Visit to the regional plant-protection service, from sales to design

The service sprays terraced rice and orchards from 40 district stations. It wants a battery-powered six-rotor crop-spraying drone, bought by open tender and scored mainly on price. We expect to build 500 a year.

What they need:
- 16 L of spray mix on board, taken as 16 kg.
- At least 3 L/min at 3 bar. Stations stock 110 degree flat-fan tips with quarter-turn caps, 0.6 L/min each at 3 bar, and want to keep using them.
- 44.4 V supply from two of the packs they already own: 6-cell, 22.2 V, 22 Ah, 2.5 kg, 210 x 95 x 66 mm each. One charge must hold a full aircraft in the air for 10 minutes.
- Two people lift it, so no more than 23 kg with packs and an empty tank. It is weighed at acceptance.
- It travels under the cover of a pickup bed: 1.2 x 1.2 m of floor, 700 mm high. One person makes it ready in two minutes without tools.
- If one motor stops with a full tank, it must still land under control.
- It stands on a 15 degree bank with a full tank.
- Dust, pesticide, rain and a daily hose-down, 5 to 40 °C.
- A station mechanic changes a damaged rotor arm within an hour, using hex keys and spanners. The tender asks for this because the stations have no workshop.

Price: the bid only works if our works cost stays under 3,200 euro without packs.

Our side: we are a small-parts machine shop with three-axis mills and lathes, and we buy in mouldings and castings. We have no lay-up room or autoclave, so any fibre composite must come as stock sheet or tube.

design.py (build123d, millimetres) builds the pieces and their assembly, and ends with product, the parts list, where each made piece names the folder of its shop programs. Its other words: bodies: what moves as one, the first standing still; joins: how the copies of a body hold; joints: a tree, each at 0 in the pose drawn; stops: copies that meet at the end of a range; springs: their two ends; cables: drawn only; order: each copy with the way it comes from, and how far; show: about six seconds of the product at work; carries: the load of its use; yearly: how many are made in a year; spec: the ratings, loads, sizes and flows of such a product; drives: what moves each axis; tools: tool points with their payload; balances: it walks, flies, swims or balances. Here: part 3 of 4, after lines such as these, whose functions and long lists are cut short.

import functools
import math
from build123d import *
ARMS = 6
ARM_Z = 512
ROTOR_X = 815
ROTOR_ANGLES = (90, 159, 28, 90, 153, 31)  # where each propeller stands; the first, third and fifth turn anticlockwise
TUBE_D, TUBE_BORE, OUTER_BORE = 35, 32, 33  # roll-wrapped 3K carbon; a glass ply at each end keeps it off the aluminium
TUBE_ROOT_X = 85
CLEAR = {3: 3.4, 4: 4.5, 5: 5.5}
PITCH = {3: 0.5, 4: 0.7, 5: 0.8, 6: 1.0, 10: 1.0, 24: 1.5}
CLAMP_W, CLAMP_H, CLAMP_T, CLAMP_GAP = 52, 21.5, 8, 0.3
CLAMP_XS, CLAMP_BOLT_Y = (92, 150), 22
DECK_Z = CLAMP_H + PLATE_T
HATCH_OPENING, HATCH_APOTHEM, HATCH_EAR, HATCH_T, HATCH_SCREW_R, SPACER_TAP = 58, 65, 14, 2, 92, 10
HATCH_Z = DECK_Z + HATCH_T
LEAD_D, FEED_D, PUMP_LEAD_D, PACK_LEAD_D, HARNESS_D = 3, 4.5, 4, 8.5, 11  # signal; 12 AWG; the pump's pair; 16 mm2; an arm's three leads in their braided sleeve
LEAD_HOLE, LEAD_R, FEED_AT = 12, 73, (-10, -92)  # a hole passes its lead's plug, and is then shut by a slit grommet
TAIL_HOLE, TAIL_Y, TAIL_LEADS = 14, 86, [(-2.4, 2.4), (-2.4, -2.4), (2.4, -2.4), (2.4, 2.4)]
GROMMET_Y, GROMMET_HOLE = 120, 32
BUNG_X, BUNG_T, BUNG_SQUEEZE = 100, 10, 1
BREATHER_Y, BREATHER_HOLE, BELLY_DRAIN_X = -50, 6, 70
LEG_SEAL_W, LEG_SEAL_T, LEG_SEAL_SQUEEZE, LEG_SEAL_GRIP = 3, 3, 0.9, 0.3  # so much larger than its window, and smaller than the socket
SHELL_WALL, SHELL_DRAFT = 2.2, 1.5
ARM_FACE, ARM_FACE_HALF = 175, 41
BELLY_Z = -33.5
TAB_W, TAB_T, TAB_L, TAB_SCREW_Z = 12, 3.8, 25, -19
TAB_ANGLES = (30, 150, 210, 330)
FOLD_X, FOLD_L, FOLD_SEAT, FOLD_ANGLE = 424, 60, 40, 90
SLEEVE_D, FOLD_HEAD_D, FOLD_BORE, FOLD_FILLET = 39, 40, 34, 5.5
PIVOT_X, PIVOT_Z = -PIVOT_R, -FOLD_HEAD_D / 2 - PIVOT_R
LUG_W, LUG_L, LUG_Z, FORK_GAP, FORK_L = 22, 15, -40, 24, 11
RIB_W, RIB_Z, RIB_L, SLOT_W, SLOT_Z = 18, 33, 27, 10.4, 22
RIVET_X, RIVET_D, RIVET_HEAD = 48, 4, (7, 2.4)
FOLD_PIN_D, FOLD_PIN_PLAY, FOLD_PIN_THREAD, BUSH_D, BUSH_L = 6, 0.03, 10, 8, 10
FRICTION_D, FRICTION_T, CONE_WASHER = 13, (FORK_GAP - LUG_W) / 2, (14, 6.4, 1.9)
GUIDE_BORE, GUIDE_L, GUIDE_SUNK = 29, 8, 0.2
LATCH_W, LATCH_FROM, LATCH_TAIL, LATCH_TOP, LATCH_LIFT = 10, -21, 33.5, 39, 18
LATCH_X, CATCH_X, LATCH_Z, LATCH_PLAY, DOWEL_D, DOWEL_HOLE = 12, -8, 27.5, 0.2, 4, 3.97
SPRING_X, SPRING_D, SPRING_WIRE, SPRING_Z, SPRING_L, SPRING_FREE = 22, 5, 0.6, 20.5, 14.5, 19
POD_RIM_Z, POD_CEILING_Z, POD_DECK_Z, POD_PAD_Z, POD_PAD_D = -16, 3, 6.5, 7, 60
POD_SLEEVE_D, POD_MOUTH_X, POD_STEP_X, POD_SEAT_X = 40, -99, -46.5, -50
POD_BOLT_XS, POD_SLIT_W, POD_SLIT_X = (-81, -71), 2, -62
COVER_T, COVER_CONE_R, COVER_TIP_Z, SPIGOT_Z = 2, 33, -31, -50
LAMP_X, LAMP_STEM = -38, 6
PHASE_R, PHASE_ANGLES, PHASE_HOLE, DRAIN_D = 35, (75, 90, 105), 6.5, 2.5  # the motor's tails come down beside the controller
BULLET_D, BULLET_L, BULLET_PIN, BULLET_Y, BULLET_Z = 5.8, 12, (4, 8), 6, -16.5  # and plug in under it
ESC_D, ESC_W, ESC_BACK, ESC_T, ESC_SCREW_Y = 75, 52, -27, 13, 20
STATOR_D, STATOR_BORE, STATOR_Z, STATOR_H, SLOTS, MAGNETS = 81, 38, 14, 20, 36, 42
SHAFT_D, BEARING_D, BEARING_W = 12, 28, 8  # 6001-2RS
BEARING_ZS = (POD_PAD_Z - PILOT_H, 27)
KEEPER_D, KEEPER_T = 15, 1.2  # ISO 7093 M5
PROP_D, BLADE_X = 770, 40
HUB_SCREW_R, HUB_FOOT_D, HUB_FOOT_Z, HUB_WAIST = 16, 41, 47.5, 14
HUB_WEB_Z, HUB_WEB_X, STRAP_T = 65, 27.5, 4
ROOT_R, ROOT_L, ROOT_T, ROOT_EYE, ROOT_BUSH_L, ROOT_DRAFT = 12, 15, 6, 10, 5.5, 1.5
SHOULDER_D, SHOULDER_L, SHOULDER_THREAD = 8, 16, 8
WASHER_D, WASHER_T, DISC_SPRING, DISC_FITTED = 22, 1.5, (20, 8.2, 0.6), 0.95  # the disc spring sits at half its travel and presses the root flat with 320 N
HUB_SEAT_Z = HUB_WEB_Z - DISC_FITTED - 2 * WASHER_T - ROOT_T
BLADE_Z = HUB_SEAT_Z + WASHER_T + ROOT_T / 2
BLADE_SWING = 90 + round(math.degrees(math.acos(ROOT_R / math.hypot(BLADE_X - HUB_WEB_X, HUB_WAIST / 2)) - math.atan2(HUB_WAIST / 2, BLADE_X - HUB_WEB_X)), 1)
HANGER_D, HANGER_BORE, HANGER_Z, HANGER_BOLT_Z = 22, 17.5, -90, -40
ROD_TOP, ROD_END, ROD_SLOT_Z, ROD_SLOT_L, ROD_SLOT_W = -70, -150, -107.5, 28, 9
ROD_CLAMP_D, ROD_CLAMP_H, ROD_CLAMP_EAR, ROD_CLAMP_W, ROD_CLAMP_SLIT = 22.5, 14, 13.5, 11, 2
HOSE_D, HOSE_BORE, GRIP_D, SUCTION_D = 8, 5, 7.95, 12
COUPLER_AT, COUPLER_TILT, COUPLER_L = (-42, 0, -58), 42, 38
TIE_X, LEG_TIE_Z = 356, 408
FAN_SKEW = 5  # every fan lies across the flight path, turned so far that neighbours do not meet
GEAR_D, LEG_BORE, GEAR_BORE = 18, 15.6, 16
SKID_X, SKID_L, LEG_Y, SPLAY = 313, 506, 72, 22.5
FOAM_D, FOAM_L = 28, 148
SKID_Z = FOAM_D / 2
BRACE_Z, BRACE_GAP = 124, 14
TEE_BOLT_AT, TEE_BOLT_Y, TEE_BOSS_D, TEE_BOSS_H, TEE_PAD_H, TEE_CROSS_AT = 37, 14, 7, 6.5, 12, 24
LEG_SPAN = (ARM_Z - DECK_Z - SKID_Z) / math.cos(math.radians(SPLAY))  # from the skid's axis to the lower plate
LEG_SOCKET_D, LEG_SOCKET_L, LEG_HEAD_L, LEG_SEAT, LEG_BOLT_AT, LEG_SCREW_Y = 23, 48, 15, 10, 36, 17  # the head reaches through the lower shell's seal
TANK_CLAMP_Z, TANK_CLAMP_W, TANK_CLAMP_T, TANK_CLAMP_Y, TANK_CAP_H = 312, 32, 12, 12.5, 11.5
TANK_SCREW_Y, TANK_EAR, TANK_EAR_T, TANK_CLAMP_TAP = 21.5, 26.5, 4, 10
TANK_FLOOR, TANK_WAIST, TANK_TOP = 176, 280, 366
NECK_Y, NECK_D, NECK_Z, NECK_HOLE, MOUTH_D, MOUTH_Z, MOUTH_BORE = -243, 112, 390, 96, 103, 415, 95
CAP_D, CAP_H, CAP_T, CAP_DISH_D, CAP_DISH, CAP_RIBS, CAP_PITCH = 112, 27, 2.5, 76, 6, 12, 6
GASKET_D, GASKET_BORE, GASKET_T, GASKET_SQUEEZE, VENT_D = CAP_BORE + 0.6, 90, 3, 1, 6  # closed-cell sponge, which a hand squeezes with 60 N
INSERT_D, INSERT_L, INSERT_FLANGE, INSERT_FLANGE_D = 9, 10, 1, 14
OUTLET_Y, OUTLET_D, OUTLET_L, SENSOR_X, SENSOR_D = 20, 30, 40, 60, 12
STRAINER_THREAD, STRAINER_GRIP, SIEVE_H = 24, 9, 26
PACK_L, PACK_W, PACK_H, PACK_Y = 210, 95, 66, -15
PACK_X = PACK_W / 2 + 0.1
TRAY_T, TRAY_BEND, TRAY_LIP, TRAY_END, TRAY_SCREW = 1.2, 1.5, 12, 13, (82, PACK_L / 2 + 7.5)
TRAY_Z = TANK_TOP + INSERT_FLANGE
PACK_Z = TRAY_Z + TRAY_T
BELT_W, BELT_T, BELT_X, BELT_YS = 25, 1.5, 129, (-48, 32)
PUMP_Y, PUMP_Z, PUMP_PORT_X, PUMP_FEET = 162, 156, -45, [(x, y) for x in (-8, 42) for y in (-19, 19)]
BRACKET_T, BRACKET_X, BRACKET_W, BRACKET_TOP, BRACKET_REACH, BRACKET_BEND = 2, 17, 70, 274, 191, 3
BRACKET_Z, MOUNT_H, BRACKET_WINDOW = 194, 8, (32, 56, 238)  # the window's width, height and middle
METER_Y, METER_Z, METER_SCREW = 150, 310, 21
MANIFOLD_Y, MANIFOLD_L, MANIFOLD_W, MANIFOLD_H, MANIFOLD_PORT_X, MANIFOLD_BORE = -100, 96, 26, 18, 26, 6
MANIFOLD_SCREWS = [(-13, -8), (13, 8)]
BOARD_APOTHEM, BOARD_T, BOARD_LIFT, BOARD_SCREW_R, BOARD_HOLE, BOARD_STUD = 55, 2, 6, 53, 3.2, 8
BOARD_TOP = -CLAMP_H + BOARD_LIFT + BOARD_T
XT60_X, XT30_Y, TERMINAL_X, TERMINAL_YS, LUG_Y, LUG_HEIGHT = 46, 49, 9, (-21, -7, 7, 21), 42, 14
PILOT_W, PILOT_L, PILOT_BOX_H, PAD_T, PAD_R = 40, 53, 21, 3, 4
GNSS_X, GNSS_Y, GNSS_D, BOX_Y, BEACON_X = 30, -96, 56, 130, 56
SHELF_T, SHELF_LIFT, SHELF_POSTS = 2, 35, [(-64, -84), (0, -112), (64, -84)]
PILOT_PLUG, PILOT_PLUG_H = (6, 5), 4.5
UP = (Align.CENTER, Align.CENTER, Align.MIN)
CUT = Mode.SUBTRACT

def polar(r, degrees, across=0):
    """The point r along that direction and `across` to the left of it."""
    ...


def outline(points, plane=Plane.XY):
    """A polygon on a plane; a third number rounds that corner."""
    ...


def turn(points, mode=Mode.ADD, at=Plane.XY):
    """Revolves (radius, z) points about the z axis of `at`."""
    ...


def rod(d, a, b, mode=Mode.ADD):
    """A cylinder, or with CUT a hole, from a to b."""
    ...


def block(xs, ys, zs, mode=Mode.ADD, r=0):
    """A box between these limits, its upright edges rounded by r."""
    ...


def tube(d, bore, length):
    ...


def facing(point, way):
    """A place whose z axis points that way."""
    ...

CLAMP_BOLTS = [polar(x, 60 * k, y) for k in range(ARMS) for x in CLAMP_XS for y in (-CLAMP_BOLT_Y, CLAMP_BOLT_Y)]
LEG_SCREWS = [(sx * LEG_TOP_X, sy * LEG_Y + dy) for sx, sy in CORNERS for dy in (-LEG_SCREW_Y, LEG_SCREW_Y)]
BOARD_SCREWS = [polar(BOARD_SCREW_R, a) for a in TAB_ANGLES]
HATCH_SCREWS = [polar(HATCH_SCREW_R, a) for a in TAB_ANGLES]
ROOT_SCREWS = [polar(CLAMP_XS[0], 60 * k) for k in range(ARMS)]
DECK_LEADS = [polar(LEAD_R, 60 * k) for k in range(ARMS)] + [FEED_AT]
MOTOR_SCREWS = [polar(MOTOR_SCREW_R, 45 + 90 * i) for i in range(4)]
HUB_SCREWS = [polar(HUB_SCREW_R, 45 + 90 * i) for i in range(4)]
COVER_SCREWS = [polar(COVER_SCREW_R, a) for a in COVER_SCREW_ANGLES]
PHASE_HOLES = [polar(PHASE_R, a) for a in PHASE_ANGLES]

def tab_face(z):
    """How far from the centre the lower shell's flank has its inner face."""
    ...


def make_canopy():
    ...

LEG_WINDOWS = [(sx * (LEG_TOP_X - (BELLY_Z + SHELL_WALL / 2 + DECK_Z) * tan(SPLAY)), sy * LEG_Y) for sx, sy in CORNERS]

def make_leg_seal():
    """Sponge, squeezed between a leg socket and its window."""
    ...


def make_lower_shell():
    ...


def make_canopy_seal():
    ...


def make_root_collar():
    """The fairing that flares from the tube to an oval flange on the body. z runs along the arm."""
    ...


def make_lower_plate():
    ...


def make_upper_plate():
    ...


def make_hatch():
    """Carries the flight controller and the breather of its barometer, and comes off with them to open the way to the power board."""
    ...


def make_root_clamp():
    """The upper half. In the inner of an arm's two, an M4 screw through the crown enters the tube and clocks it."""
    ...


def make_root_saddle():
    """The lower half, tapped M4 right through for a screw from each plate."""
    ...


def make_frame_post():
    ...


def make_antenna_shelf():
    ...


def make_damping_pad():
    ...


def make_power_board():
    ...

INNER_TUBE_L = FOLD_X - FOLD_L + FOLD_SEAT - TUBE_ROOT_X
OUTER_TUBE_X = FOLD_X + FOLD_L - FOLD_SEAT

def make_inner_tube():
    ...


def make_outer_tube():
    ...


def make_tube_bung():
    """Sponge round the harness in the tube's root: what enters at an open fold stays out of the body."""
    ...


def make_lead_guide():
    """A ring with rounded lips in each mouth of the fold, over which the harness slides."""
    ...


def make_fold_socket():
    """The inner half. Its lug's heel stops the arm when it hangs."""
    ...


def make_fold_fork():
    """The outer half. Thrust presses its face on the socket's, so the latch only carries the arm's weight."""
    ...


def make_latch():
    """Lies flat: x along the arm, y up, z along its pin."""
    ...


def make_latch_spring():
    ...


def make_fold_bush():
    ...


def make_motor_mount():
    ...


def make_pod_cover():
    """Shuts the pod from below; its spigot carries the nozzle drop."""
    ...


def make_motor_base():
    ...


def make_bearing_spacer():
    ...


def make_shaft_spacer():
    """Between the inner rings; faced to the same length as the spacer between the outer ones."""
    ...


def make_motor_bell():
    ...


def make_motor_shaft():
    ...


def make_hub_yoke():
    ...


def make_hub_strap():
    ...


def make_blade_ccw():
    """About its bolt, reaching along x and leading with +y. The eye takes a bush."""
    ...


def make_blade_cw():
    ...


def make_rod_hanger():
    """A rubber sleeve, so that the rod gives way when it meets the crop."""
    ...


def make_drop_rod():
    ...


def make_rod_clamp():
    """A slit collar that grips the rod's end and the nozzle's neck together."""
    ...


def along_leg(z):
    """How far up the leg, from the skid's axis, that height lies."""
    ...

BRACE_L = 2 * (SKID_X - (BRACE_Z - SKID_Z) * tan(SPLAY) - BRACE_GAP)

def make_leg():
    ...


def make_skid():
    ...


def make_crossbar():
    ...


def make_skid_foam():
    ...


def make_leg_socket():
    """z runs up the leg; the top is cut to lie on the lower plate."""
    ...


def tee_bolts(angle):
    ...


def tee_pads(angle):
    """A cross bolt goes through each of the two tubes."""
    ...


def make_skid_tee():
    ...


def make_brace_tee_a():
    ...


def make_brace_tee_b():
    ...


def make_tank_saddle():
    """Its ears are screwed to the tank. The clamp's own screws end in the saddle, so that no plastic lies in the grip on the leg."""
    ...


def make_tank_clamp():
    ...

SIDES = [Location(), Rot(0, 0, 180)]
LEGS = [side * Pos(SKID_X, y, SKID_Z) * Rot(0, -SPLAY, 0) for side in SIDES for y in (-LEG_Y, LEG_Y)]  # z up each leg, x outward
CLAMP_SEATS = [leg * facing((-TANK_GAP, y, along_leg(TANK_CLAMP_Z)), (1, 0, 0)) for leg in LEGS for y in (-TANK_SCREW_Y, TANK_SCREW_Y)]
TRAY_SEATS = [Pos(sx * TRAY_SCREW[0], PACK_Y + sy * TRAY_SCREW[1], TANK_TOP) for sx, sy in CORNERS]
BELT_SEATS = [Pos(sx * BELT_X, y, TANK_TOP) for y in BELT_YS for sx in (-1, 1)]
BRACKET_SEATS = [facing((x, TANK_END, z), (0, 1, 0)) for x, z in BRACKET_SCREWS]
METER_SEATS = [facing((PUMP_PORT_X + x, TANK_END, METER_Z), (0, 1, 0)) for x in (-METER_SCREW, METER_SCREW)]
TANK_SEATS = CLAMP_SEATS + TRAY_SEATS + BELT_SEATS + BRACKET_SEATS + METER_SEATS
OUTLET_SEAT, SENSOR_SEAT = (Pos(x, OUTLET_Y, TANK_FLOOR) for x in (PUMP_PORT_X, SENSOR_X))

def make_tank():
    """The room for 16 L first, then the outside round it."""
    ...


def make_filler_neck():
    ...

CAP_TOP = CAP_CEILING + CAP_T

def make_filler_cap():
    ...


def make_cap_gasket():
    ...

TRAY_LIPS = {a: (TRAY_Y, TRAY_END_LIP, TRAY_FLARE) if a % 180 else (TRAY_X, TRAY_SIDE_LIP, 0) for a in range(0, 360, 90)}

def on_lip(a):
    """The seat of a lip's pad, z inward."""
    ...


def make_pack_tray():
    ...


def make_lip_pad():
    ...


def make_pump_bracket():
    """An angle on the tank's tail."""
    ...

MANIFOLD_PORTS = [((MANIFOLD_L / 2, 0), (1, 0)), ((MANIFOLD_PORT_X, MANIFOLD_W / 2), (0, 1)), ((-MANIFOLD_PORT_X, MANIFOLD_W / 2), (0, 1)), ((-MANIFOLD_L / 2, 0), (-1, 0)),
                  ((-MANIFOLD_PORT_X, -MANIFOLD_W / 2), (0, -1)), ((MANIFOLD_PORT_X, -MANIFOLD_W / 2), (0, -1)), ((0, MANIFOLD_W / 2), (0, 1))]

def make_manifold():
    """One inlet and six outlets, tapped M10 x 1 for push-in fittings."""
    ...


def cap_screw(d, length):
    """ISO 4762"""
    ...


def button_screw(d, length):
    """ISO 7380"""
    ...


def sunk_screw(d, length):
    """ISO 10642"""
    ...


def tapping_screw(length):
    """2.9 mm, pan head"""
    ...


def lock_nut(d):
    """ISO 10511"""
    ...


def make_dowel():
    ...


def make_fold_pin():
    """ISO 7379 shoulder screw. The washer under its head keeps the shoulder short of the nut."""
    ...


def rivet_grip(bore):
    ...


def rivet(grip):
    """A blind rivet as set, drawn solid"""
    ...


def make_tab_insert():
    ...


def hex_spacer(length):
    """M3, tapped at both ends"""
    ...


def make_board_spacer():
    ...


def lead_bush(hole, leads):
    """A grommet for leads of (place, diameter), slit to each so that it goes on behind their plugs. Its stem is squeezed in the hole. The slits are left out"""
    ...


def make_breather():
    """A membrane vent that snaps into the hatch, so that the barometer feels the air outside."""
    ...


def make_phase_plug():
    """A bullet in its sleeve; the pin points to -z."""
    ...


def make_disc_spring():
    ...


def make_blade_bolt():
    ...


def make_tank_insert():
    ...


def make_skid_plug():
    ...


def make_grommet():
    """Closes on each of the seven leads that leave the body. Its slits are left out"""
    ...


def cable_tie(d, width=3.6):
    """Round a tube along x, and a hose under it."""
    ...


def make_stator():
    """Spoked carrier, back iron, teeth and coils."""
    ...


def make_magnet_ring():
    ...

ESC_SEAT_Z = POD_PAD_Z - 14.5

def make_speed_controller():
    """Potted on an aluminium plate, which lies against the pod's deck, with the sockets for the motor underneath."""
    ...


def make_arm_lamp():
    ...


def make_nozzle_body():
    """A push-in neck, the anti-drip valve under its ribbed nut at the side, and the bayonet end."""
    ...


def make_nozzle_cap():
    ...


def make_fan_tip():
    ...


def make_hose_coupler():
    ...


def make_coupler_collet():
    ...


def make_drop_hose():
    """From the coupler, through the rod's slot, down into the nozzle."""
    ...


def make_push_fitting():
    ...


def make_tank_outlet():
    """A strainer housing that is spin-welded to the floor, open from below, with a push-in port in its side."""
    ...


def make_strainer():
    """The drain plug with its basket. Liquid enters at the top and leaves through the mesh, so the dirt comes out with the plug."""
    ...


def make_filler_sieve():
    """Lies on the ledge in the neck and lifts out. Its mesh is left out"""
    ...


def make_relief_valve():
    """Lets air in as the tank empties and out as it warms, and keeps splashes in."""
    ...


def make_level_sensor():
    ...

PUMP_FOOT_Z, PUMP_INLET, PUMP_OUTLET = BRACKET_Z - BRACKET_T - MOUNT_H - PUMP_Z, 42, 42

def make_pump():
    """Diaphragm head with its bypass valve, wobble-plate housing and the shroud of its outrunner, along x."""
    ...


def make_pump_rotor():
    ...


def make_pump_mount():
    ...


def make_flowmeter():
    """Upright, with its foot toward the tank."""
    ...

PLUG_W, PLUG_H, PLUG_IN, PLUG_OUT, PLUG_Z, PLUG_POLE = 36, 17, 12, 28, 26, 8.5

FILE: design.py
def make_pack():
    """In a hard case, with a two-pole socket in its tail. It lifts over the tray's lip and slides out backward."""
    with BuildPart() as p:
        Box(PACK_W, PACK_L, PACK_H, align=UP)
        fillet(p.edges().filter_by(Axis.Y), 5)
        chamfer(p.faces().filter_by(Axis.Y).edges(), 2)
        block((-PLUG_W / 2, PLUG_W / 2), (PACK_L / 2 - PLUG_IN, PACK_L / 2), (PLUG_Z - PLUG_H / 2, PLUG_Z + PLUG_H / 2), CUT)
    return p.part


def make_pack_plug():
    with BuildPart() as p:
        block((-PLUG_W / 2, PLUG_W / 2), (-PLUG_IN, PLUG_OUT), (-PLUG_H / 2 - 0.02, PLUG_H / 2 + 0.02))
        chamfer(p.edges().filter_by(Axis.Y).group_by(Axis.X)[-1], 2.5)
    return p.part


def make_pack_belt():
    """Hook-and-loop webbing from shoulder to shoulder over both packs."""
    foot, top, edge = TANK_TOP + INSERT_FLANGE, PACK_Z + PACK_H, 2 * PACK_X + 0.2
    knee = BELT_X - 6.5
    under = [(BELT_X + 8, foot), (knee, foot, 3), (edge, top, 5.5)]
    over = [(edge + 1, top + BELT_T, 7), (knee + 1, foot + BELT_T, 1.5), (BELT_X + 8, foot + BELT_T)]
    mirrored = [(-x, *rest) for x, *rest in under + over]
    with BuildPart() as p:
        extrude(outline(under + mirrored[2::-1] + mirrored[:2:-1] + over, Plane.XZ), amount=BELT_W / 2, both=True)
        for x in (-BELT_X, BELT_X):
            rod(CLEAR[4], (x, 0, foot), (x, 0, foot + BELT_T), CUT)
    return p.part


def case(width, length, high, r=3):
    with BuildPart() as p:
        block((-width / 2, width / 2), (-length / 2, length / 2), (0, high), r=r)
        chamfer(p.faces().sort_by(Axis.Z)[-1].edges(), 1)
    return p.part


def make_gnss_receiver():
    with BuildPart() as p:
        turn([(0, 0), (GNSS_D / 2, 0), (GNSS_D / 2, 12, 4), (0, 14)])
    return p.part


def make_power_terminal():
    """Four M5 board terminals in a row under one copper bar, whose crimp barrel points to +y."""
    with BuildPart() as p:
        for y in TERMINAL_YS:
            block((-6, 6), (y - 6, y + 6), (0, 8.5))
            rod(8.5, (0, y, 11), (0, y, 15))
        block((-6, 6), (TERMINAL_YS[0] - 6, LUG_Y - 8), (8.5, 11), r=2)
        rod(PACK_LEAD_D + 1.5, (0, TERMINAL_YS[-1] + 6, LUG_HEIGHT), (0, LUG_Y, LUG_HEIGHT))
    return p.part


# The flight controller's sockets as (place on its wall, height, way out): the six arms; flowmeter, pump, level sensor and lamp; radio; regulator and both satellite receivers
ARM_SOCKETS = [((side * PILOT_W / 2, y), 11, (side, 0)) for side, y in ((1, 0), (1, 18), (-1, 18), (-1, 0), (-1, -18), (1, -18))]
TAIL_SOCKETS = [((x, PILOT_L / 2), 11, (0, 1)) for x in (-12, -4, 4, 12)]
RADIO_SOCKET, REGULATOR_SOCKET = ((12, PILOT_L / 2), 17, (0, 1)), ((12, -PILOT_L / 2), 7, (0, -1))
GNSS_SOCKETS = [((x, -PILOT_L / 2), 16, (0, -1)) for x in (-6, 6)]


def make_flight_controller():
    """With a latching plug in each of its keyed sockets. The plugs pull out, but are one piece with it here"""
    with BuildPart() as p:
        add(case(PILOT_W, PILOT_L, PILOT_BOX_H))
        for place, z, way in [*ARM_SOCKETS, *TAIL_SOCKETS, RADIO_SOCKET, REGULATOR_SOCKET, *GNSS_SOCKETS]:
            with Locations(Plane((*place, z), (0, 0, 1), (*way, 0))):
                Box(PILOT_PLUG_H, *PILOT_PLUG, align=UP)
    return p.part


def plug_pair(width, length, high):
    """A keyed plug in its board socket, along x from the socket's middle. The plug pulls out, but the two are one piece here"""
    with BuildPart() as p:
        block((-length / 4, 3 * length / 4), (-width / 2, width / 2), (0, high))
        chamfer(p.edges().filter_by(Axis.X).group_by(Axis.Y)[-1], high / 4)
    return p.part


# ================================================================ Places
CENTRE = Pos(0, 0, ARM_Z)
ARM = [CENTRE * Rot(0, 0, 60 * k) for k in range(ARMS)]
FOLD = [arm * Pos(FOLD_X, 0, 0) for arm in ARM]
POD = [arm * Pos(ROTOR_X, 0, 0) for arm in ARM]
ROTOR = [pod * Rot(0, 0, ROTOR_ANGLES[k] - 60 * k) for k, pod in enumerate(POD)]
X, Y, Z = Vector(1, 0, 0), Vector(0, 1, 0), Vector(0, 0, 1)
BLADE_PLACES = [Rot(0, 0, a) * Pos(BLADE_X, 0, 0) for a in (0, 180)]
COUPLER = Pos(COUPLER_AT) * Rot(0, 90 + COUPLER_TILT, 0)
SKIDS = [side * Pos(SKID_X, 0, SKID_Z) * Rot(0, -SPLAY, 0) for side in SIDES]
REAR_LEGS = [(LEGS[1], 1), (LEGS[2], -1)]  # right and left, each with the way aft along its own y
SKID_TEE = Plane((0, 0, 0), Y, X).location
BRACE_TEE = Plane((0, 0, along_leg(BRACE_Z)), -Z, Y).location
TANK_CLAMP = Pos(0, 0, along_leg(TANK_CLAMP_Z) - TANK_CLAMP_T / 2)
MANIFOLD = CENTRE * Pos(0, MANIFOLD_Y, BELLY_Z - MANIFOLD_H / 2)
PUMP = Pos(0, PUMP_Y, PUMP_Z)
MOUTH = Pos(0, NECK_Y, MOUTH_Z)
SHELF_Z, PILOT_Z = DECK_Z + SHELF_LIFT, HATCH_Z + PAD_T
PLUGS = [Pos(way * PACK_X, PACK_Y + PACK_L / 2, PACK_Z + PLUG_Z) for way in (-1, 1)]


def at(piece, frames, *places):
    """Copies of a piece: one at each place in each frame."""
    return [frame * place * piece for frame in frames for place in places or [Location()]]


def spots(points, z, way=Z):
    return [facing((x, y, z), way) for x, y in points]


def nose_side(k):
    """The side of arm k that faces the nose, along the arm's own y."""
    return 1 if k in (2, 3, 4) else -1


def cross_bolts(frames, xs, d, way):
    """Seats of the heads (way 1) or nuts (way -1) of bolts across a sleeve."""
    return [frame * facing((x, way * nose_side(k) * d / 2, 0), Y * way * nose_side(k)) for k, frame in enumerate(frames) for x in xs]


def fold_rivets(way):
    """One on each side of the inner (way -1) or the outer sleeve; none crosses the harness's way."""
    return [facing((way * RIVET_X, side * SLEEVE_D / 2, 0), Y * side) for side in (-1, 1)]


def on_pivot(y, way):
    return facing((PIVOT_X, y, PIVOT_Z), Y * way)


def tee_screws(tee, angle):
    """Seats of the two screws at a tee's mouth, one from each side."""
    return [tee * facing((x, y, way * TEE_BOSS_H), Z * way) for (x, y), way in zip(tee_bolts(angle), (1, -1))]


if __name__ == "__main__":
    m3_nut = lock_nut(3)
    pads = [tee * Pos(x, y, 0) for tee, angle in ((SKID_TEE, 90), (BRACE_TEE, 90 + SPLAY)) for x, y in tee_pads(angle)]
    assembly = Compound(children=[
        CENTRE * make_canopy(),  # Canopy-1
        CENTRE * make_lower_shell(),  # Lower shell-1
        CENTRE * Pos(0, 0, DECK_Z) * make_canopy_seal(),  # Canopy seal-1
        *at(make_tab_insert(), [CENTRE], *[facing((*polar(tab_face(TAB_SCREW_Z) - 0.1, a), TAB_SCREW_Z), polar(1, a)) for a in TAB_ANGLES]),  # Tab insert
        *at(button_screw(3, 6), [CENTRE], *[facing((*polar(tab_face(TAB_SCREW_Z) + SHELL_WALL + 0.05, a), TAB_SCREW_Z), polar(1, a)) for a in TAB_ANGLES]),  # Canopy screw
        *at(button_screw(3, 20), [CENTRE], *spots(HATCH_SCREWS, BELLY_Z, -Z)),  # Shell screw
        CENTRE * Pos(0, GROMMET_Y, BELLY_Z) * make_grommet(),  # Grommet-1
        *at(make_leg_seal(), [CENTRE], *spots(LEG_WINDOWS, BELLY_Z + (SHELL_WALL - LEG_SEAL_T) / 2)),  # Leg seal
        CENTRE * Pos(0, 0, -DECK_Z) * make_lower_plate(),  # Lower plate-1
        CENTRE * Pos(0, 0, CLAMP_H) * make_upper_plate(),  # Upper plate-1
        *at(make_root_saddle(), ARM, *[Plane((x - CLAMP_T / 2, 0, 0), -Y, X).location for x in CLAMP_XS]),  # Root saddle
        *at(make_root_clamp(), ARM, *[Plane((x - CLAMP_T / 2, 0, 0), Y, X).location for x in CLAMP_XS]),  # Root clamp
        *at(cap_screw(4, 35), [CENTRE], *spots(CLAMP_BOLTS, DECK_Z)),  # Clamp bolt
        *at(button_screw(4, 12), [CENTRE], *spots(CLAMP_BOLTS, -DECK_Z, -Z)),  # Saddle screw
        *at(button_screw(4, 10), [CENTRE], *spots(ROOT_SCREWS, DECK_Z)),  # Root screw
        *at(hex_spacer(2 * CLAMP_H), [CENTRE], *spots(HATCH_SCREWS, -CLAMP_H)),  # Hatch post
        CENTRE * Pos(0, 0, DECK_Z) * make_hatch(),  # Hatch-1
        *at(button_screw(3, 12), [CENTRE], *spots(HATCH_SCREWS, HATCH_Z)),  # Hatch screw
        *at(lead_bush(LEAD_HOLE, [((0, 0), LEAD_D)]), [CENTRE], *spots(DECK_LEADS, DECK_Z)),  # Deck bush
        CENTRE * Pos(0, TAIL_Y, DECK_Z) * lead_bush(TAIL_HOLE, [(place, LEAD_D) for place in TAIL_LEADS]),  # Tail bush-1
        CENTRE * Pos(0, BREATHER_Y, HATCH_Z) * make_breather(),  # Breather-1
        *at(make_frame_post(), [CENTRE], *spots(LEG_SCREWS, -CLAMP_H)),  # Frame post
        *at(cap_screw(4, 60), [CENTRE], *spots(LEG_SCREWS, DECK_Z)),  # Leg screw
        # Electronics
        CENTRE * Pos(0, 0, BOARD_TOP - BOARD_T) * make_power_board(),  # Power board-1
        *at(make_board_spacer(), [CENTRE], *spots(BOARD_SCREWS, -CLAMP_H)),  # Board spacer
        *at(button_screw(3, 6), [CENTRE], *spots(BOARD_SCREWS, BOARD_TOP)),  # Board screw
        *at(m3_nut, [CENTRE], *spots(BOARD_SCREWS, -DECK_Z, -Z)),  # Board nut
        *at(plug_pair(15.5, 32, 8.2), ARM, Pos(XT60_X, 0, BOARD_TOP)),  # Arm connector
        *at(plug_pair(10.2, 22, 5.2), [CENTRE], *[Rot(0, 0, a) * Pos(XT30_Y, 0, BOARD_TOP) for a in (90, 270)]),  # Small connector
        *at(make_power_terminal(), [CENTRE], *[Pos(way * TERMINAL_X, 0, BOARD_TOP) for way in (-1, 1)]),  # Power terminal
        CENTRE * Pos(0, 0, HATCH_Z) * make_damping_pad(),  # Damping pad-1
        CENTRE * Pos(0, 0, PILOT_Z) * make_flight_controller(),  # Flight controller-1
        *at(hex_spacer(SHELF_LIFT), [CENTRE], *spots(SHELF_POSTS, DECK_Z)),  # Shelf post
        *at(button_screw(3, 8), [CENTRE], *spots(SHELF_POSTS, CLAMP_H, -Z), *spots(SHELF_POSTS, SHELF_Z + SHELF_T)),  # Shelf screw
        CENTRE * Pos(0, 0, SHELF_Z) * make_antenna_shelf(),  # Antenna shelf-1
        *at(make_gnss_receiver(), [CENTRE], *[Pos(x, GNSS_Y, SHELF_Z + SHELF_T) for x in (-GNSS_X, GNSS_X)]),  # Satellite receiver
        CENTRE * Pos(0, -BOX_Y, DECK_Z) * case(44, 24, 13),  # Regulator-1
        CENTRE * Pos(0, BOX_Y, DECK_Z) * case(42, 22, 11),  # Radio receiver-1
        CENTRE * facing((BEACON_X, GROMMET_Y, BELLY_Z), -Z) * case(24, 24, 9, 5),  # Status lamp-1
        # Arms
        *at(make_inner_tube(), ARM, Pos(TUBE_ROOT_X, 0, 0)),  # Inner tube
        *at(make_tube_bung(), ARM, facing((BUNG_X, 0, 0), X)),  # Tube bung
        *at(make_root_collar(), ARM, Plane((ARM_FACE, 0, 0), Y, X).location),  # Root collar
        *at(cable_tie(TUBE_D, 4.8), ARM, Pos(TIE_X, 0, 0)),  # Hose tie
        *at(make_fold_socket(), FOLD),  # Fold socket
        *at(make_fold_fork(), FOLD),  # Fold fork
        *at(make_fold_bush(), FOLD, *[on_pivot(way * LUG_W / 2, -way) for way in (-1, 1)]),  # Fold bush
        *at(tube(FRICTION_D, FOLD_PIN_D + 0.2, FRICTION_T), FOLD, *[on_pivot(way * LUG_W / 2, way) for way in (-1, 1)]),  # Friction washer
        *at(tube(*CONE_WASHER), FOLD, on_pivot(-FOLD_HEAD_D / 2, -1)),  # Pin spring
        *at(make_fold_pin(), FOLD, on_pivot(-FOLD_HEAD_D / 2 - CONE_WASHER[2], -1)),  # Fold pin

        *at(tube(10, 5.3, 1), FOLD, on_pivot(FOLD_HEAD_D / 2, 1)),  # Pin washer
        *at(lock_nut(5), FOLD, on_pivot(FOLD_HEAD_D / 2 + 1, 1)),  # Pin nut
        *at(make_lead_guide(), FOLD, *[facing((way * GUIDE_SUNK, 0, 0), X * way) for way in (-1, 1)]),  # Lead guide
        *at(make_latch(), FOLD, Plane.XZ.location),  # Latch
        *at(make_dowel(), FOLD, facing((CATCH_X, -RIB_W / 2, LATCH_Z), Y)),  # Catch pin
        *at(make_dowel(), FOLD, facing((LATCH_X, -RIB_W / 2, LATCH_Z), Y)),  # Latch pin
        *at(make_latch_spring(), FOLD, Pos(SPRING_X, 0, SPRING_Z)),  # Latch spring
        *at(rivet(rivet_grip(TUBE_BORE)), FOLD, *fold_rivets(-1)),  # Inner rivet
        *at(rivet(rivet_grip(OUTER_BORE)), FOLD, *fold_rivets(1)),  # Outer rivet
        *at(make_outer_tube(), ARM, Pos(OUTER_TUBE_X, 0, 0)),  # Outer tube
        # Pods and motors
        *at(make_motor_mount(), POD),  # Motor mount
        *at(cap_screw(3, 45), cross_bolts(POD, POD_BOLT_XS, POD_SLEEVE_D, 1)),  # Pod bolt
        *at(m3_nut, cross_bolts(POD, POD_BOLT_XS, POD_SLEEVE_D, -1)),  # Pod nut
        *at(make_speed_controller(), POD),  # Speed controller
        *at(cap_screw(3, 14), POD, *spots([(0, -ESC_SCREW_Y), (0, ESC_SCREW_Y)], ESC_SEAT_Z, -Z)),  # Controller screw
        *at(make_pod_cover(), POD),  # Pod cover
        *at(button_screw(3, 10), POD, *spots(COVER_SCREWS, POD_RIM_Z - COVER_T, -Z)),  # Cover screw
        *at(make_arm_lamp(), POD, Pos(LAMP_X, 0, POD_RIM_Z - COVER_T)),  # Arm lamp
        *at(lead_bush(PHASE_HOLE, [((0, 0), FEED_D)]), POD, *spots(PHASE_HOLES, POD_DECK_Z)),  # Phase bush
        *at(make_phase_plug(), POD, *spots([(x, BULLET_Y) for x, _ in PHASE_HOLES], BULLET_Z, Y)),  # Phase plug
        *at(make_motor_base(), POD),  # Motor base
        *at(sunk_screw(4, 10), POD, *spots(MOTOR_SCREWS, POD_CEILING_Z, -Z)),  # Motor screw
        *at(make_stator(), POD),  # Stator
        *at(tube(BEARING_D, 17.4, BEARING_W), POD, *[Pos(0, 0, z) for z in BEARING_ZS]),  # Bearing outer ring
        *at(tube(17.1, SHAFT_D, BEARING_W), POD, *[Pos(0, 0, z) for z in BEARING_ZS]),  # Bearing inner ring
        *at(make_bearing_spacer(), POD, Pos(0, 0, BEARING_ZS[0] + BEARING_W)),  # Bearing spacer
        *at(make_shaft_spacer(), ROTOR, Pos(0, 0, BEARING_ZS[0] + BEARING_W)),  # Shaft spacer
        *at(make_magnet_ring(), ROTOR),  # Magnet ring
        *at(make_motor_bell(), ROTOR),  # Motor bell
        *at(make_motor_shaft(), ROTOR),  # Motor shaft
        *at(tube(KEEPER_D, 5.3, KEEPER_T), ROTOR, Pos(0, 0, BEARING_ZS[0] - KEEPER_T)),  # Shaft washer
        *at(button_screw(5, 10), ROTOR, facing((0, 0, BEARING_ZS[0] - KEEPER_T), -Z)),  # Shaft screw
        # Propellers
        *at(make_hub_yoke(), ROTOR),  # Hub yoke
        *at(cap_screw(3, 8), ROTOR, *spots(HUB_SCREWS, HUB_FOOT_Z)),  # Hub screw
        *at(make_hub_strap(), ROTOR, Pos(0, 0, HUB_WEB_Z)),  # Hub strap
        *at(button_screw(4, 12), ROTOR, Pos(0, 0, HUB_WEB_Z + STRAP_T)),  # Strap screw
        *at(tube(WASHER_D, SHOULDER_D + 0.2, WASHER_T), ROTOR, *[place * Pos(0, 0, z) for z in (HUB_SEAT_Z, BLADE_Z + ROOT_T / 2) for place in BLADE_PLACES]),  # Blade washer
        *at(make_disc_spring(), ROTOR, *[place * Pos(0, 0, HUB_WEB_Z - DISC_FITTED) for place in BLADE_PLACES]),  # Disc spring
        *at(tube(ROOT_EYE + 0.04, SHOULDER_D + 0.02, ROOT_BUSH_L), ROTOR, *[place * Pos(0, 0, BLADE_Z - ROOT_BUSH_L / 2) for place in BLADE_PLACES]),  # Blade bush
        *at(make_blade_bolt(), ROTOR, *[place * Pos(0, 0, HUB_WEB_Z + STRAP_T) for place in BLADE_PLACES]),  # Blade bolt
        *at(make_blade_ccw(), ROTOR[0::2], *[place * Pos(0, 0, BLADE_Z) for place in BLADE_PLACES]),  # Blade CCW
        *at(make_blade_cw(), ROTOR[1::2], *[place * Pos(0, 0, BLADE_Z) for place in BLADE_PLACES]),  # Blade CW
        # Nozzle drops
        *at(make_rod_hanger(), POD, Pos(0, 0, HANGER_Z)),  # Rod hanger
        *at(button_screw(3, 25), POD, facing((0, 0.5 - HANGER_D / 2, HANGER_BOLT_Z), -Y)),  # Hanger bolt
        *at(m3_nut, POD, facing((0, HANGER_D / 2 - 0.5, HANGER_BOLT_Z), Y)),  # Hanger nut
        *at(make_drop_rod(), POD, Pos(0, 0, ROD_END)),  # Drop rod
        *at(make_rod_clamp(), POD, Pos(0, 0, ROD_END) * Rot(0, 0, -90)),  # Rod clamp
        *at(cap_screw(3, 10), POD, facing((-ROD_CLAMP_W / 2, -ROD_CLAMP_EAR, ROD_END), -X)),  # Rod screw
        *at(make_nozzle_body(), POD),  # Nozzle body
        *at(make_nozzle_cap(), POD),  # Nozzle cap
        *at(make_fan_tip(), [pod * Rot(0, 0, 90 + FAN_SKEW - 60 * k) for k, pod in enumerate(POD)]),  # Fan tip
        *at(make_hose_coupler(), POD, COUPLER),  # Hose coupler
        *at(make_coupler_collet(), POD, *[COUPLER * Pos(0, 0, z) for z in (-COUPLER_L / 2, COUPLER_L / 2 - 2.5)]),  # Coupler collet
        *at(make_drop_hose(), POD),  # Drop hose
        # Landing gear
        *at(make_leg_socket(), LEGS, Pos(0, 0, LEG_SPAN)),  # Leg socket
        *at(make_leg(), LEGS, Pos(0, 0, GEAR_D / 2)),  # Leg
        *at(cap_screw(3, 30), LEGS, facing((0, -LEG_SOCKET_D / 2, LEG_SPAN - LEG_BOLT_AT), -Y), *[pad * Pos(0, 0, TEE_PAD_H) for pad in pads]),  # Gear bolt
        *at(m3_nut, LEGS, facing((0, LEG_SOCKET_D / 2, LEG_SPAN - LEG_BOLT_AT), Y), *[pad * facing((0, 0, -TEE_PAD_H), -Z) for pad in pads]),  # Gear nut
        *at(make_skid_tee(), LEGS, SKID_TEE, SKID_TEE * Rot(0, 180, 0)),  # Skid tee
        *at(make_brace_tee_a(), LEGS, BRACE_TEE),  # Brace tee A
        *at(make_brace_tee_b(), LEGS, BRACE_TEE * Rot(0, 180, 0)),  # Brace tee B
        *at(tapping_screw(13), LEGS, *tee_screws(SKID_TEE, 90), *tee_screws(BRACE_TEE, 90 + SPLAY)),  # Tee screw
        *at(make_crossbar(), SIDES, Plane((-BRACE_L / 2, -LEG_Y, BRACE_Z), Y, X).location),  # Crossbar
        *at(make_skid(), SKIDS, Plane((0, -SKID_L / 2, 0), X, Y).location),  # Skid
        *at(make_skid_foam(), SKIDS, *[facing((0, way * (SKID_L / 2 - FOAM_L), 0), Y * way) for way in (-1, 1)]),  # Skid foam
        *at(make_skid_plug(), SKIDS, *[facing((0, way * SKID_L / 2, 0), Y * way) for way in (-1, 1)]),  # Skid plug
        *at(cable_tie(GEAR_D), [leg * Plane((0, 0, along_leg(LEG_TIE_Z)), Z, Y * -aft).location for leg, aft in REAR_LEGS]),  # Leg tie
        # Tank, packs and spray circuit
        Location() * make_tank(),  # Tank-1
        *at(make_tank_insert(), TANK_SEATS),  # Tank insert
        *at(make_tank_saddle(), LEGS, TANK_CLAMP * Rot(0, 0, 90)),  # Tank saddle
        *at(make_tank_clamp(), LEGS, TANK_CLAMP * Rot(0, 0, -90)),  # Tank clamp
        *at(cap_screw(4, 12), CLAMP_SEATS, Pos(0, 0, INSERT_FLANGE + TANK_EAR_T)),  # Tank screw
        *at(cap_screw(3, 20), LEGS, *[facing((TANK_CAP_H, y, along_leg(TANK_CLAMP_Z)), X) for y in (-TANK_CLAMP_Y, TANK_CLAMP_Y)]),  # Clamp screw
        Pos(0, NECK_Y, NECK_Z) * make_filler_neck(),  # Filler neck-1
        Pos(0, NECK_Y, NECK_Z) * make_filler_sieve(),  # Filler sieve-1
        MOUTH * make_filler_cap(),  # Filler cap-1
        MOUTH * Pos(0, 0, -GASKET_SQUEEZE) * make_cap_gasket(),  # Cap gasket-1
        MOUTH * Pos(0, 0, CAP_TOP - CAP_DISH) * make_relief_valve(),  # Relief valve-1
        OUTLET_SEAT * make_tank_outlet(),  # Tank outlet-1
        OUTLET_SEAT * Pos(0, 0, -OUTLET_L) * make_strainer(),  # Strainer-1
        SENSOR_SEAT * make_level_sensor(),  # Level sensor-1
        Pos(0, PACK_Y, TRAY_Z) * make_pack_tray(),  # Pack tray-1
        *at(make_lip_pad(), [Pos(0, PACK_Y, TRAY_Z)], *map(on_lip, TRAY_LIPS)),  # Lip pad
        *at(make_pack(), [Pos(way * PACK_X, PACK_Y, PACK_Z) for way in (-1, 1)]),  # Pack
        *at(make_pack_plug(), PLUGS),  # Pack plug
        *at(make_pack_belt(), [Pos(0, y, 0) for y in BELT_YS]),  # Pack belt
        *at(button_screw(4, 10), [seat * Pos(0, 0, INSERT_FLANGE + t) for seats, t in ((TRAY_SEATS, TRAY_T), (BELT_SEATS, BELT_T), (BRACKET_SEATS, BRACKET_T), (METER_SEATS, 3)) for seat in seats]),  # Insert screw
        Location() * make_pump_bracket(),  # Pump bracket-1
        *at(make_pump_mount(), [PUMP], *spots(PUMP_FEET, PUMP_FOOT_Z)),  # Pump mount
        *at(button_screw(4, 6), [PUMP], *spots(PUMP_FEET, BRACKET_Z - PUMP_Z)),  # Pump screw
        PUMP * make_pump(),  # Pump-1
        PUMP * make_pump_rotor(),  # Pump rotor-1
        Pos(PUMP_PORT_X, METER_Y, METER_Z) * make_flowmeter(),  # Flowmeter-1
        MANIFOLD * make_manifold(),  # Manifold-1
        *at(tapping_screw(25), [MANIFOLD], *spots(MANIFOLD_SCREWS, -MANIFOLD_H / 2, -Z)),  # Manifold screw
        *at(make_push_fitting(), [MANIFOLD], *[Plane((*place, 0), Z, (*way, 0)).location for place, way in MANIFOLD_PORTS]),  # Push fitting
    ])


# ================================================================ The product
def made(name, material, finish, **more):
    return {name: {"folder": name.lower().replace(" ", "_"), "material": material, "finish": finish, **more}}


def bought(name, what, finish, material=None, grams=None, **more):
    return {name: {"bought": what, "finish": finish, **({"material": material} if material else {}), **({"grams": grams} if grams else {}), **more}}


def thread(male, d, start, end):
    return {"male": male, "d": d, "pitch": PITCH[d], "from": list(start), "to": list(end)}


def bought_spacer(name, length, grams):
    ends = [thread(False, 3, (0, 0, 0), (0, 0, SPACER_TAP)), thread(False, 3, (0, 0, length), (0, 0, length - SPACER_TAP))]
    return bought(name, f"hexagon spacer M3 x {length:g}, tapped at both ends", "aluminium", "aluminium", grams, threads=ends)


ALU, NYLON, LAMINATE = "aluminium 6061-T6", "PA6-GF30", "phenolic laminate"
RED, BLACK, PAINTED, ANODISED, STEEL = "#d8161c plastic", "#1c1d1e plastic", "#1a1b1c paint", "#1a1b1c anodised", "stainless steel"
SPONGE = "black foam"  # closed-cell EPDM
NOZZLE = "anti-drip nozzle with round-seat quarter-turn cap and 110 degree fan tip, 0.6 L/min at 3 bar"
COUPLING = "push-in straight coupler 8 mm"
PUMP_UNIT = "diaphragm pump 5 L/min with built-in bypass valve set to 4.5 bar, brushless motor 48 V 60 W and controller"
MOTOR = "frameless outrunner motor 8120, stator with 36 slots and rotor with 42 magnets, 100 rpm/V, 48 V 55 A peak"

PIECES = {
    **made("Canopy", "ASA", RED), **made("Lower shell", "ASA", RED), **made("Canopy seal", "foam", SPONGE),
    **made("Leg seal", "foam", SPONGE), **made("Tube bung", "foam", SPONGE), **made("Lip pad", "foam", SPONGE), **made("Lead guide", "PA6", BLACK),
    **made("Lower plate", LAMINATE, BLACK), **made("Upper plate", LAMINATE, BLACK), **made("Hatch", LAMINATE, BLACK), **made("Antenna shelf", LAMINATE, BLACK),
    **made("Pack tray", "aluminium 5052-H32", ANODISED),
    **made("Root saddle", ALU, ANODISED), **made("Root clamp", ALU, ANODISED), **made("Frame post", ALU, "aluminium"), **made("Root collar", "ASA", BLACK),
    **made("Power board", "FR4", "green plastic"), **made("Damping pad", "foam", "dark grey foam"),
    **made("Fold socket", ALU, ANODISED), **made("Fold fork", ALU, ANODISED), **made("Latch", ALU, ANODISED),
    **made("Fold bush", "phosphor bronze", "bronze"), **made("Latch spring", "stainless steel 304", STEEL),
    **made("Motor mount", "aluminium A380", PAINTED), **made("Pod cover", NYLON, BLACK), **made("Motor base", ALU, ANODISED), **made("Bearing spacer", ALU, "aluminium"),
    **made("Shaft spacer", ALU, "aluminium"), **made("Motor bell", ALU, ANODISED), **made("Motor shaft", "stainless steel 303", STEEL), **made("Hub yoke", ALU, ANODISED), **made("Hub strap", ALU, ANODISED),
    **made("Blade CCW", NYLON, "#2e3131 plastic"), **made("Blade CW", NYLON, "#2e3131 plastic"),
    **made("Rod hanger", "rubber EPDM", "black rubber"), **made("Drop rod", ALU, ANODISED), **made("Rod clamp", ALU, ANODISED),
    **made("Leg socket", ALU, ANODISED), **made("Leg", ALU, ANODISED), **made("Crossbar", ALU, ANODISED), **made("Skid", ALU, ANODISED),
    **made("Skid foam", "foam", "#2a2b2c foam"), **made("Skid tee", NYLON, BLACK), **made("Brace tee A", NYLON, BLACK), **made("Brace tee B", NYLON, BLACK),
    **made("Tank", "HDPE", "#ecebe2 plastic"), **made("Filler neck", "HDPE", "#ecebe2 plastic"),
    **made("Filler cap", "PP", "#efefe9 plastic"),
    **made("Cap gasket", "foam", SPONGE), **made("Tank saddle", ALU, ANODISED), **made("Tank clamp", ALU, ANODISED),
    **made("Pump bracket", "aluminium 5052-H32", ANODISED), **made("Manifold", "acetal (POM)", BLACK),
    **bought("Inner tube", f"3K carbon fibre tube {TUBE_D} x {TUBE_BORE} x {INNER_TUBE_L} with a glass ply over its ends, cut and drilled", "#222425 plastic", "carbon fibre", 78),
    **bought("Outer tube", f"3K carbon fibre tube {TUBE_D} x {OUTER_BORE} x {ROTOR_X + POD_SEAT_X - OUTER_TUBE_X} with a glass ply over its ends, cut and drilled", "#222425 plastic", "carbon fibre", 53),
    **bought("Stator", MOTOR, "copper", "electrical steel M270-35A", 310),
    **bought("Magnet ring", MOTOR, PAINTED, "steel", 170),
    **bought("Bearing outer ring", "BEARING 6001", STEEL), **bought("Bearing inner ring", "BEARING 6001", STEEL),
    **bought("Speed controller", "potted field-oriented speed controller 14S 80 A with three 4 mm bullet sockets", BLACK, "aluminium", 75),
    **bought("Arm lamp", "LED position lamp 5 V 1 W", "#f2f2ee plastic", "PC", 3),
    **bought("Nozzle body", NOZZLE, BLACK, "acetal (POM)", 30), **bought("Nozzle cap", NOZZLE, "#0f9a60 plastic", "acetal (POM)", 6), **bought("Fan tip", NOZZLE, "#0f9a60 plastic", "acetal (POM)", 2),
    **bought("Hose coupler", COUPLING, BLACK, "acetal (POM)", 6), **bought("Coupler collet", COUPLING, "#2347c4 plastic", "acetal (POM)", 0.5),
    **bought("Drop hose", f"polyurethane hose {HOSE_D} x {HOSE_BORE}", "clear", "TPU", 3, flexible=True),
    **bought("Push fitting", "push-in fitting 8 mm, M10 x 1, with sealing ring", "#2347c4 plastic", "acetal (POM)", 5, threads=[thread(True, 10, (0, 0, 0), (0, 0, -6))]),
    **bought("Hose tie", "releasable cable tie 4.8 x 200, opened by hand", BLACK, "PA6", 1.5, flexible=True), **bought("Leg tie", "cable tie 3.6 x 140", BLACK, "PA6", 0.7, flexible=True),
    **bought("Relief valve", "two-way pressure relief and breather valve for a 6 mm hole, 5 mbar in, 15 mbar out", "white rubber", "silicone", 1),
    **bought("Deck bush", f"slit rubber grommet {LEAD_D} x {LEAD_HOLE}", "black rubber", "rubber EPDM", 0.6),
    **bought("Tail bush", f"slit rubber grommet for four leads, {LEAD_D} x {TAIL_HOLE}", "black rubber", "rubber EPDM", 0.7),
    **bought("Phase bush", f"rubber sleeve grommet {FEED_D} x {PHASE_HOLE}", "black rubber", "rubber EPDM", 0.1),
    **bought("Phase plug", "4 mm bullet plug 70 A in its sleeve", "gold", "brass", 1.3),
    **bought("Breather", f"snap-in membrane vent for a {BREATHER_HOLE} mm hole, IP67", BLACK, "TPE", 0.5),
    **bought("Pump", PUMP_UNIT, BLACK, "PA6-GF30", 300, threads=[thread(False, 4, (x, y, PUMP_FOOT_Z), (x, y, PUMP_FOOT_Z - 7)) for x, y in PUMP_FEET]),
    **bought("Pump rotor", PUMP_UNIT, PAINTED, "steel", 80),
    **bought("Pump mount", "rubber bobbin mount 10 x 8, M4 male and female", "black rubber", "rubber NR", 3, threads=[thread(True, 4, (0, 0, 0), (0, 0, -6)), thread(False, 4, (0, 0, MOUNT_H), (0, 0, MOUNT_H - 5))]),
    **bought("Flowmeter", "turbine flowmeter 5 V, 0.3 to 6 L/min, 8 mm push-in", BLACK, "acetal (POM)", 35),
    **bought("Tank outlet", f"spin-weld strainer housing M{STRAINER_THREAD} x 1.5 with 12 mm push-in port", BLACK, "HDPE", 18,
             threads=[thread(False, STRAINER_THREAD, (0, 0, -OUTLET_L), (0, 0, STRAINER_GRIP + 2 - OUTLET_L))]),
    **bought("Strainer", f"drain plug M{STRAINER_THREAD} x 1.5 with sealing ring and 50-mesh basket", BLACK, "PP", 8, threads=[thread(True, STRAINER_THREAD, (0, 0, 0), (0, 0, STRAINER_GRIP))]),
    **bought("Filler sieve", "filler basket 18 mesh for a 95 mm neck", "#efefe9 plastic", "PP", 12),
    **bought("Level sensor", "optical liquid level sensor 5 V, screwed into its spin-weld boss", BLACK, "HDPE", 10),
    **bought("Tank insert", "spin-weld boss with a blind, flush stainless M4 insert", "#ecebe2 plastic", "HDPE", 2, threads=[thread(False, 4, (0, 0, INSERT_FLANGE), (0, 0, 1.2 - INSERT_L))]),
    **bought("Pack", "hard-case lithium polymer battery pack 6S 22.2 V 22000 mAh 25C, with protection board and thermistor", "#121213 plastic", "ABS", 2500),
    **bought("Pack plug", "QS10-S two-pole anti-spark plug 180 A, 400 A peak", BLACK, "PA6", 35),
    **bought("Pack belt", "hook-and-loop cinch strap 25 x 420 with eyelets", "black fabric", "fabric", 14, flexible=True),
    **bought("Flight controller", "agricultural flight controller 5 V 3 W with inertial sensors, barometer and motor-out mode for six rotors", "#3b3e44 plastic", "ABS", 55),
    **bought("Satellite receiver", "GNSS receiver with compass and antenna 5 V", "white plastic", "ABS", 35),
    **bought("Regulator", "regulator module 60 V to 5.3 V 5 A with voltage sensing", "#3b3e44 plastic", "aluminium", 30),
    **bought("Radio receiver", "2.4 GHz radio receiver 5 V with built-in antennas", BLACK, "ABS", 14),
    **bought("Status lamp", "LED status lamp 5 V 1 W", "#f2f2ee plastic", "PC", 9),
    **bought("Arm connector", "XT60PW board socket with its plug, 60 A", "#e8b418 plastic", "PA6", 7),
    **bought("Small connector", "XT30PW board socket with its plug, 30 A", "#e8b418 plastic", "PA6", 3),
    **bought("Power terminal", "four REDCUBE M5 board terminals, 85 A each, with copper bar lug, screws and boot", "tin", "brass", 50),
    **bought("Grommet", f"slit rubber grommet for seven leads, {GROMMET_HOLE} x {SHELL_WALL}", "black rubber", "rubber EPDM", 6),
    **bought("Skid plug", "rubber tube plug 18", "black rubber", "rubber EPDM", 2),
    **bought("Board spacer", f"hexagon spacer M3 x {BOARD_LIFT}, male and female", "brass", "brass", 1.4,
             threads=[thread(True, 3, (0, 0, 0), (0, 0, -BOARD_STUD)), thread(False, 3, (0, 0, BOARD_LIFT), (0, 0, 1))]),
    **bought_spacer("Shelf post", SHELF_LIFT, 2), **bought_spacer("Hatch post", 2 * CLAMP_H, 3),
    **bought("Blade bolt", f"low-head shoulder screw {SHOULDER_D} x {SHOULDER_L}, M6", "blackened steel", "stainless steel 304", 9, threads=[thread(True, 6, (0, 0, -SHOULDER_L), (0, 0, -SHOULDER_L - SHOULDER_THREAD))]),
    **bought("Disc spring", "disc spring to DIN 2093, 20 x 8.2 x 0.6, free height 1.3, 320 N at 0.95", STEEL, "stainless spring steel 301", 1.2),
    **bought("Blade washer", f"acetal thrust washer {WASHER_D} x 8.2 x {WASHER_T}", BLACK, "acetal (POM)", 0.7),
    **bought("Blade bush", f"wrapped plain bush {SHOULDER_D} x {ROOT_EYE} x {ROOT_BUSH_L}, PTFE lined", "bronze", "phosphor bronze", 1.3),
    **bought("Fold pin", f"shoulder screw ISO 7379 {FOLD_PIN_D} x {FOLD_HEAD_D}, M5, hardened and ground", STEEL, "stainless steel 420", 12,
             threads=[thread(True, 5, (0, 0, -FOLD_HEAD_D), (0, 0, -FOLD_HEAD_D - FOLD_PIN_THREAD))]),
    **bought("Pin spring", "conical spring washer DIN 6796 M6, free height 2", STEEL, "stainless spring steel 301", 1.4),
    **bought("Friction washer", f"fibre friction washer {FRICTION_D} x 6.2 x {FRICTION_T:g}", BLACK, LAMINATE, 0.15),
    # Sealed blind rivets, set wet in the sleeves' glue
    **bought("Inner rivet", f"RIVET {RIVET_D}x{rivet_grip(TUBE_BORE):g}", STEEL), **bought("Outer rivet", f"RIVET {RIVET_D}x{rivet_grip(OUTER_BORE):g}", STEEL),
    **bought("Shaft washer", "large washer ISO 7093 M5", STEEL, "stainless steel 304", 1.5),
    **bought("Canopy screw", "ISO7380 M3x6", "blackened steel"), **bought("Tab insert", "INSERT M3x3", "brass"),
    **{name: {"bought": size, "finish": STEEL} for size, names in {
        "ISO7089 M5": ["Pin washer"], "ISO2338 4x18": ["Catch pin", "Latch pin"],
        "ISO4762 M3x8": ["Hub screw"], "ISO4762 M3x10": ["Rod screw"], "ISO4762 M3x14": ["Controller screw"], "ISO4762 M3x30": ["Gear bolt"],
        "ISO4762 M3x20": ["Clamp screw"], "ISO4762 M4x12": ["Tank screw"], "ISO4762 M4x35": ["Clamp bolt"], "ISO4762 M4x60": ["Leg screw"], "ISO10642 M4x10": ["Motor screw"],
        "ISO7380 M3x8": ["Shelf screw"], "ISO7380 M3x10": ["Cover screw"], "ISO7380 M3x6": ["Board screw"], "ISO4762 M3x45": ["Pod bolt"], "ISO7380 M4x6": ["Pump screw"],
        "ISO7380 M4x10": ["Insert screw", "Root screw"], "ISO7380 M4x12": ["Strap screw", "Saddle screw"], "ISO7380 M5x10": ["Shaft screw"],
        "ISO10511 M3": ["Board nut", "Pod nut", "Gear nut", "Hanger nut"], "ISO10511 M5": ["Pin nut"],
        "ISO7380 M3x12": ["Hatch screw"], "ISO7380 M3x20": ["Shell screw"],
        "TAPPING 2.9x25": ["Manifold screw"], "ISO7380 M3x25": ["Hanger bolt"], "TAPPING 2.9x13": ["Tee screw"]}.items() for name in names},
}


def nth(piece, k, each=1):
    """The names of the copies that belong to arm, leg or side k."""
    return [f"{piece}-{k * each + i + 1}" for i in range(each)]


def one(piece, k, i=0, each=1):
    return nth(piece, k, each)[i]


def span(piece, first, last):
    return [f"{piece}-{n}" for n in range(first, last + 1)]


def blades(k):
    return nth("Blade CW" if k % 2 else "Blade CCW", k // 2, 2)


def point(frame, place):
    return [round(v, 3) for v in (frame * Pos(Vector(place))).position]


def heading(frame, way):
    return [round(v, 5) for v in ((frame * Pos(Vector(way))).position - frame.position).normalized()]


def put(copies, way=None, travel=30, frame=Location(), **more):
    return {"put": [copies] if isinstance(copies, str) else copies, **({"from": heading(frame, way), "travel": travel} if way is not None else {}), **more}


def group(name, *steps):
    return {"group": name, "steps": list(steps)}


# ---- What moves as one
OUTER_ARM = {"Fold fork": 1, "Fold pin": 1, "Pin spring": 1, "Pin washer": 1, "Pin nut": 1, "Friction washer": 2, "Latch pin": 1, "Latch spring": 1, "Outer tube": 1, "Outer rivet": 2,
             "Phase plug": 3, "Motor mount": 1, "Pod bolt": 2, "Pod nut": 2,
             "Speed controller": 1, "Controller screw": 2, "Pod cover": 1, "Cover screw": 4, "Arm lamp": 1, "Motor base": 1, "Motor screw": 4, "Stator": 1, "Phase bush": 3,
             "Bearing outer ring": 2, "Bearing spacer": 1, "Rod hanger": 1, "Hanger bolt": 1, "Hanger nut": 1, "Drop rod": 1, "Rod clamp": 1, "Rod screw": 1,
             "Nozzle body": 1, "Nozzle cap": 1, "Fan tip": 1, "Hose coupler": 1, "Coupler collet": 2, "Drop hose": 1}
SPINNING = {"Motor bell": 1, "Magnet ring": 1, "Motor shaft": 1, "Shaft spacer": 1, "Bearing inner ring": 2, "Shaft washer": 1, "Shaft screw": 1, "Hub yoke": 1, "Hub screw": 4,
            "Hub strap": 1, "Strap screw": 1, "Blade washer": 4, "Disc spring": 2, "Blade bolt": 2}
bodies, joints, stops, springs, drives, joins = {"frame": ["Lower plate-1"], "pump rotor": ["Pump rotor-1"], "cap": ["Filler cap-1", "Cap gasket-1", "Relief valve-1"]}, [], [], [], [], []
for k in range(ARMS):
    n, across = k + 1, heading(ARM[k], Y)
    bodies[f"arm {n}"] = [c for piece, each in OUTER_ARM.items() for c in nth(piece, k, each)] + [one("Lead guide", k, 1, 2)]
    bodies[f"latch {n}"] = nth("Latch", k)
    bodies[f"rotor {n}"] = [c for piece, each in SPINNING.items() for c in nth(piece, k, each)]
    joints += [
        {"name": f"fold {n}", "type": "hinge", "on": "frame", "moves": f"arm {n}", "at": point(FOLD[k], (PIVOT_X, 0, PIVOT_Z)), "axis": across, "range": [0, FOLD_ANGLE],
         "after": {f"latch {n}": LATCH_LIFT}, "holds_by": [f"Latch-{n}", f"Catch pin-{n}"]},
        {"name": f"latch {n}", "type": "hinge", "on": f"arm {n}", "moves": f"latch {n}", "at": point(FOLD[k], (LATCH_X, 0, LATCH_Z)), "axis": across, "range": [0, LATCH_LIFT]},
        {"name": f"rotor {n}", "type": "hinge", "on": f"arm {n}", "moves": f"rotor {n}", "at": point(POD[k], (0, 0, STATOR_Z)), "axis": [0, 0, 1]}]
    stops += [{"joint": f"fold {n}", "at": a, "between": [f"Fold fork-{n}", f"Fold socket-{n}"]} for a in (0, FOLD_ANGLE)]
    # While the arm hangs, the latch sinks 1.6 degrees under its range, onto its toe
    stops += [{"joint": f"latch {n}", "at": a, "between": [f"Latch-{n}", f"{other}-{n}"]} for a, other in ((0, "Catch pin"), (LATCH_LIFT, "Fold fork"))]
    springs.append({"copy": f"Latch spring-{n}", "from": [f"arm {n}", point(FOLD[k], (SPRING_X, 0, SPRING_Z))], "to": [f"latch {n}", point(FOLD[k], (SPRING_X, 0, SPRING_Z + SPRING_L))]})
    # 100 rpm/V is 0.095 N m/A: 26 A continuous, 55 A peak, 4,000 rpm under load
    drives.append({"joint": f"rotor {n}", "by": [f"Stator-{n}", f"Magnet ring-{n}"], "rated": 2.5, "peak": 5, "speed": 24000, "brake": False})
    for i, (copy, letter) in enumerate(zip(blades(k), "ab")):
        name = f"blade {n}{letter}"
        bodies[name] = [copy, one("Blade bush", k, i, 2)]
        joins.append([one("Blade bush", k, i, 2), copy, "press"])
        joints.append({"name": name, "type": "hinge", "on": f"rotor {n}", "moves": name, "at": point(ROTOR[k] * BLADE_PLACES[i], (0, 0, BLADE_Z)), "axis": [0, 0, 1],
                       "range": [-BLADE_SWING, BLADE_SWING], "holds_by": [one("Blade washer", k, 2 + i, 4), copy]})  # the disc spring presses them together
        stops += [{"joint": name, "at": a, "between": [copy, f"Hub yoke-{n}"]} for a in (-BLADE_SWING, BLADE_SWING)]
    joins += [[f"{a}-{n}", f"{b}-{n}", how] for a, b, how in (
        ("Root collar", "Inner tube", "glue"), ("Inner tube", "Fold socket", "glue"), ("Outer tube", "Fold fork", "glue"), ("Tube bung", "Inner tube", "press"),
        ("Hose tie", "Inner tube", "tie"), ("Catch pin", "Fold socket", "press"), ("Latch pin", "Fold fork", "press"), ("Stator", "Motor base", "press"),
        ("Magnet ring", "Motor bell", "press"), ("Motor shaft", "Motor bell", "press"), ("Arm lamp", "Pod cover", "glue"), ("Rod hanger", "Drop rod", "glue"),
        ("Rod clamp", "Drop rod", "clamp"), ("Rod clamp", "Nozzle body", "clamp"),
        ("Drop hose", "Nozzle body", "press"), ("Drop hose", "Hose coupler", "press"))]  # push-in sockets hold a hose by a grab ring
    joins += [[c, f"{b}-{n}", how] for piece, each, b, how in (
        ("Fold bush", 2, "Fold socket", "press"), ("Bearing inner ring", 2, "Motor shaft", "press"),
        ("Phase bush", 3, "Motor mount", "press"), ("Phase plug", 3, "Speed controller", "press")) for c in nth(piece, k, each)]
    joins += [[guide, f"{half}-{n}", "glue"] for guide, half in zip(nth("Lead guide", k, 2), ("Fold socket", "Fold fork"))]
    # Every screw without a lock nut that goes into metal has medium threadlocker; those that spin are listed as glued
    joins += [[c, f"{b}-{n}", "glue"] for piece, each, b in (
        ("Shaft screw", 1, "Motor shaft"), ("Hub screw", 4, "Motor bell"), ("Strap screw", 1, "Hub yoke"), ("Blade bolt", 2, "Hub yoke")) for c in nth(piece, k, each)]
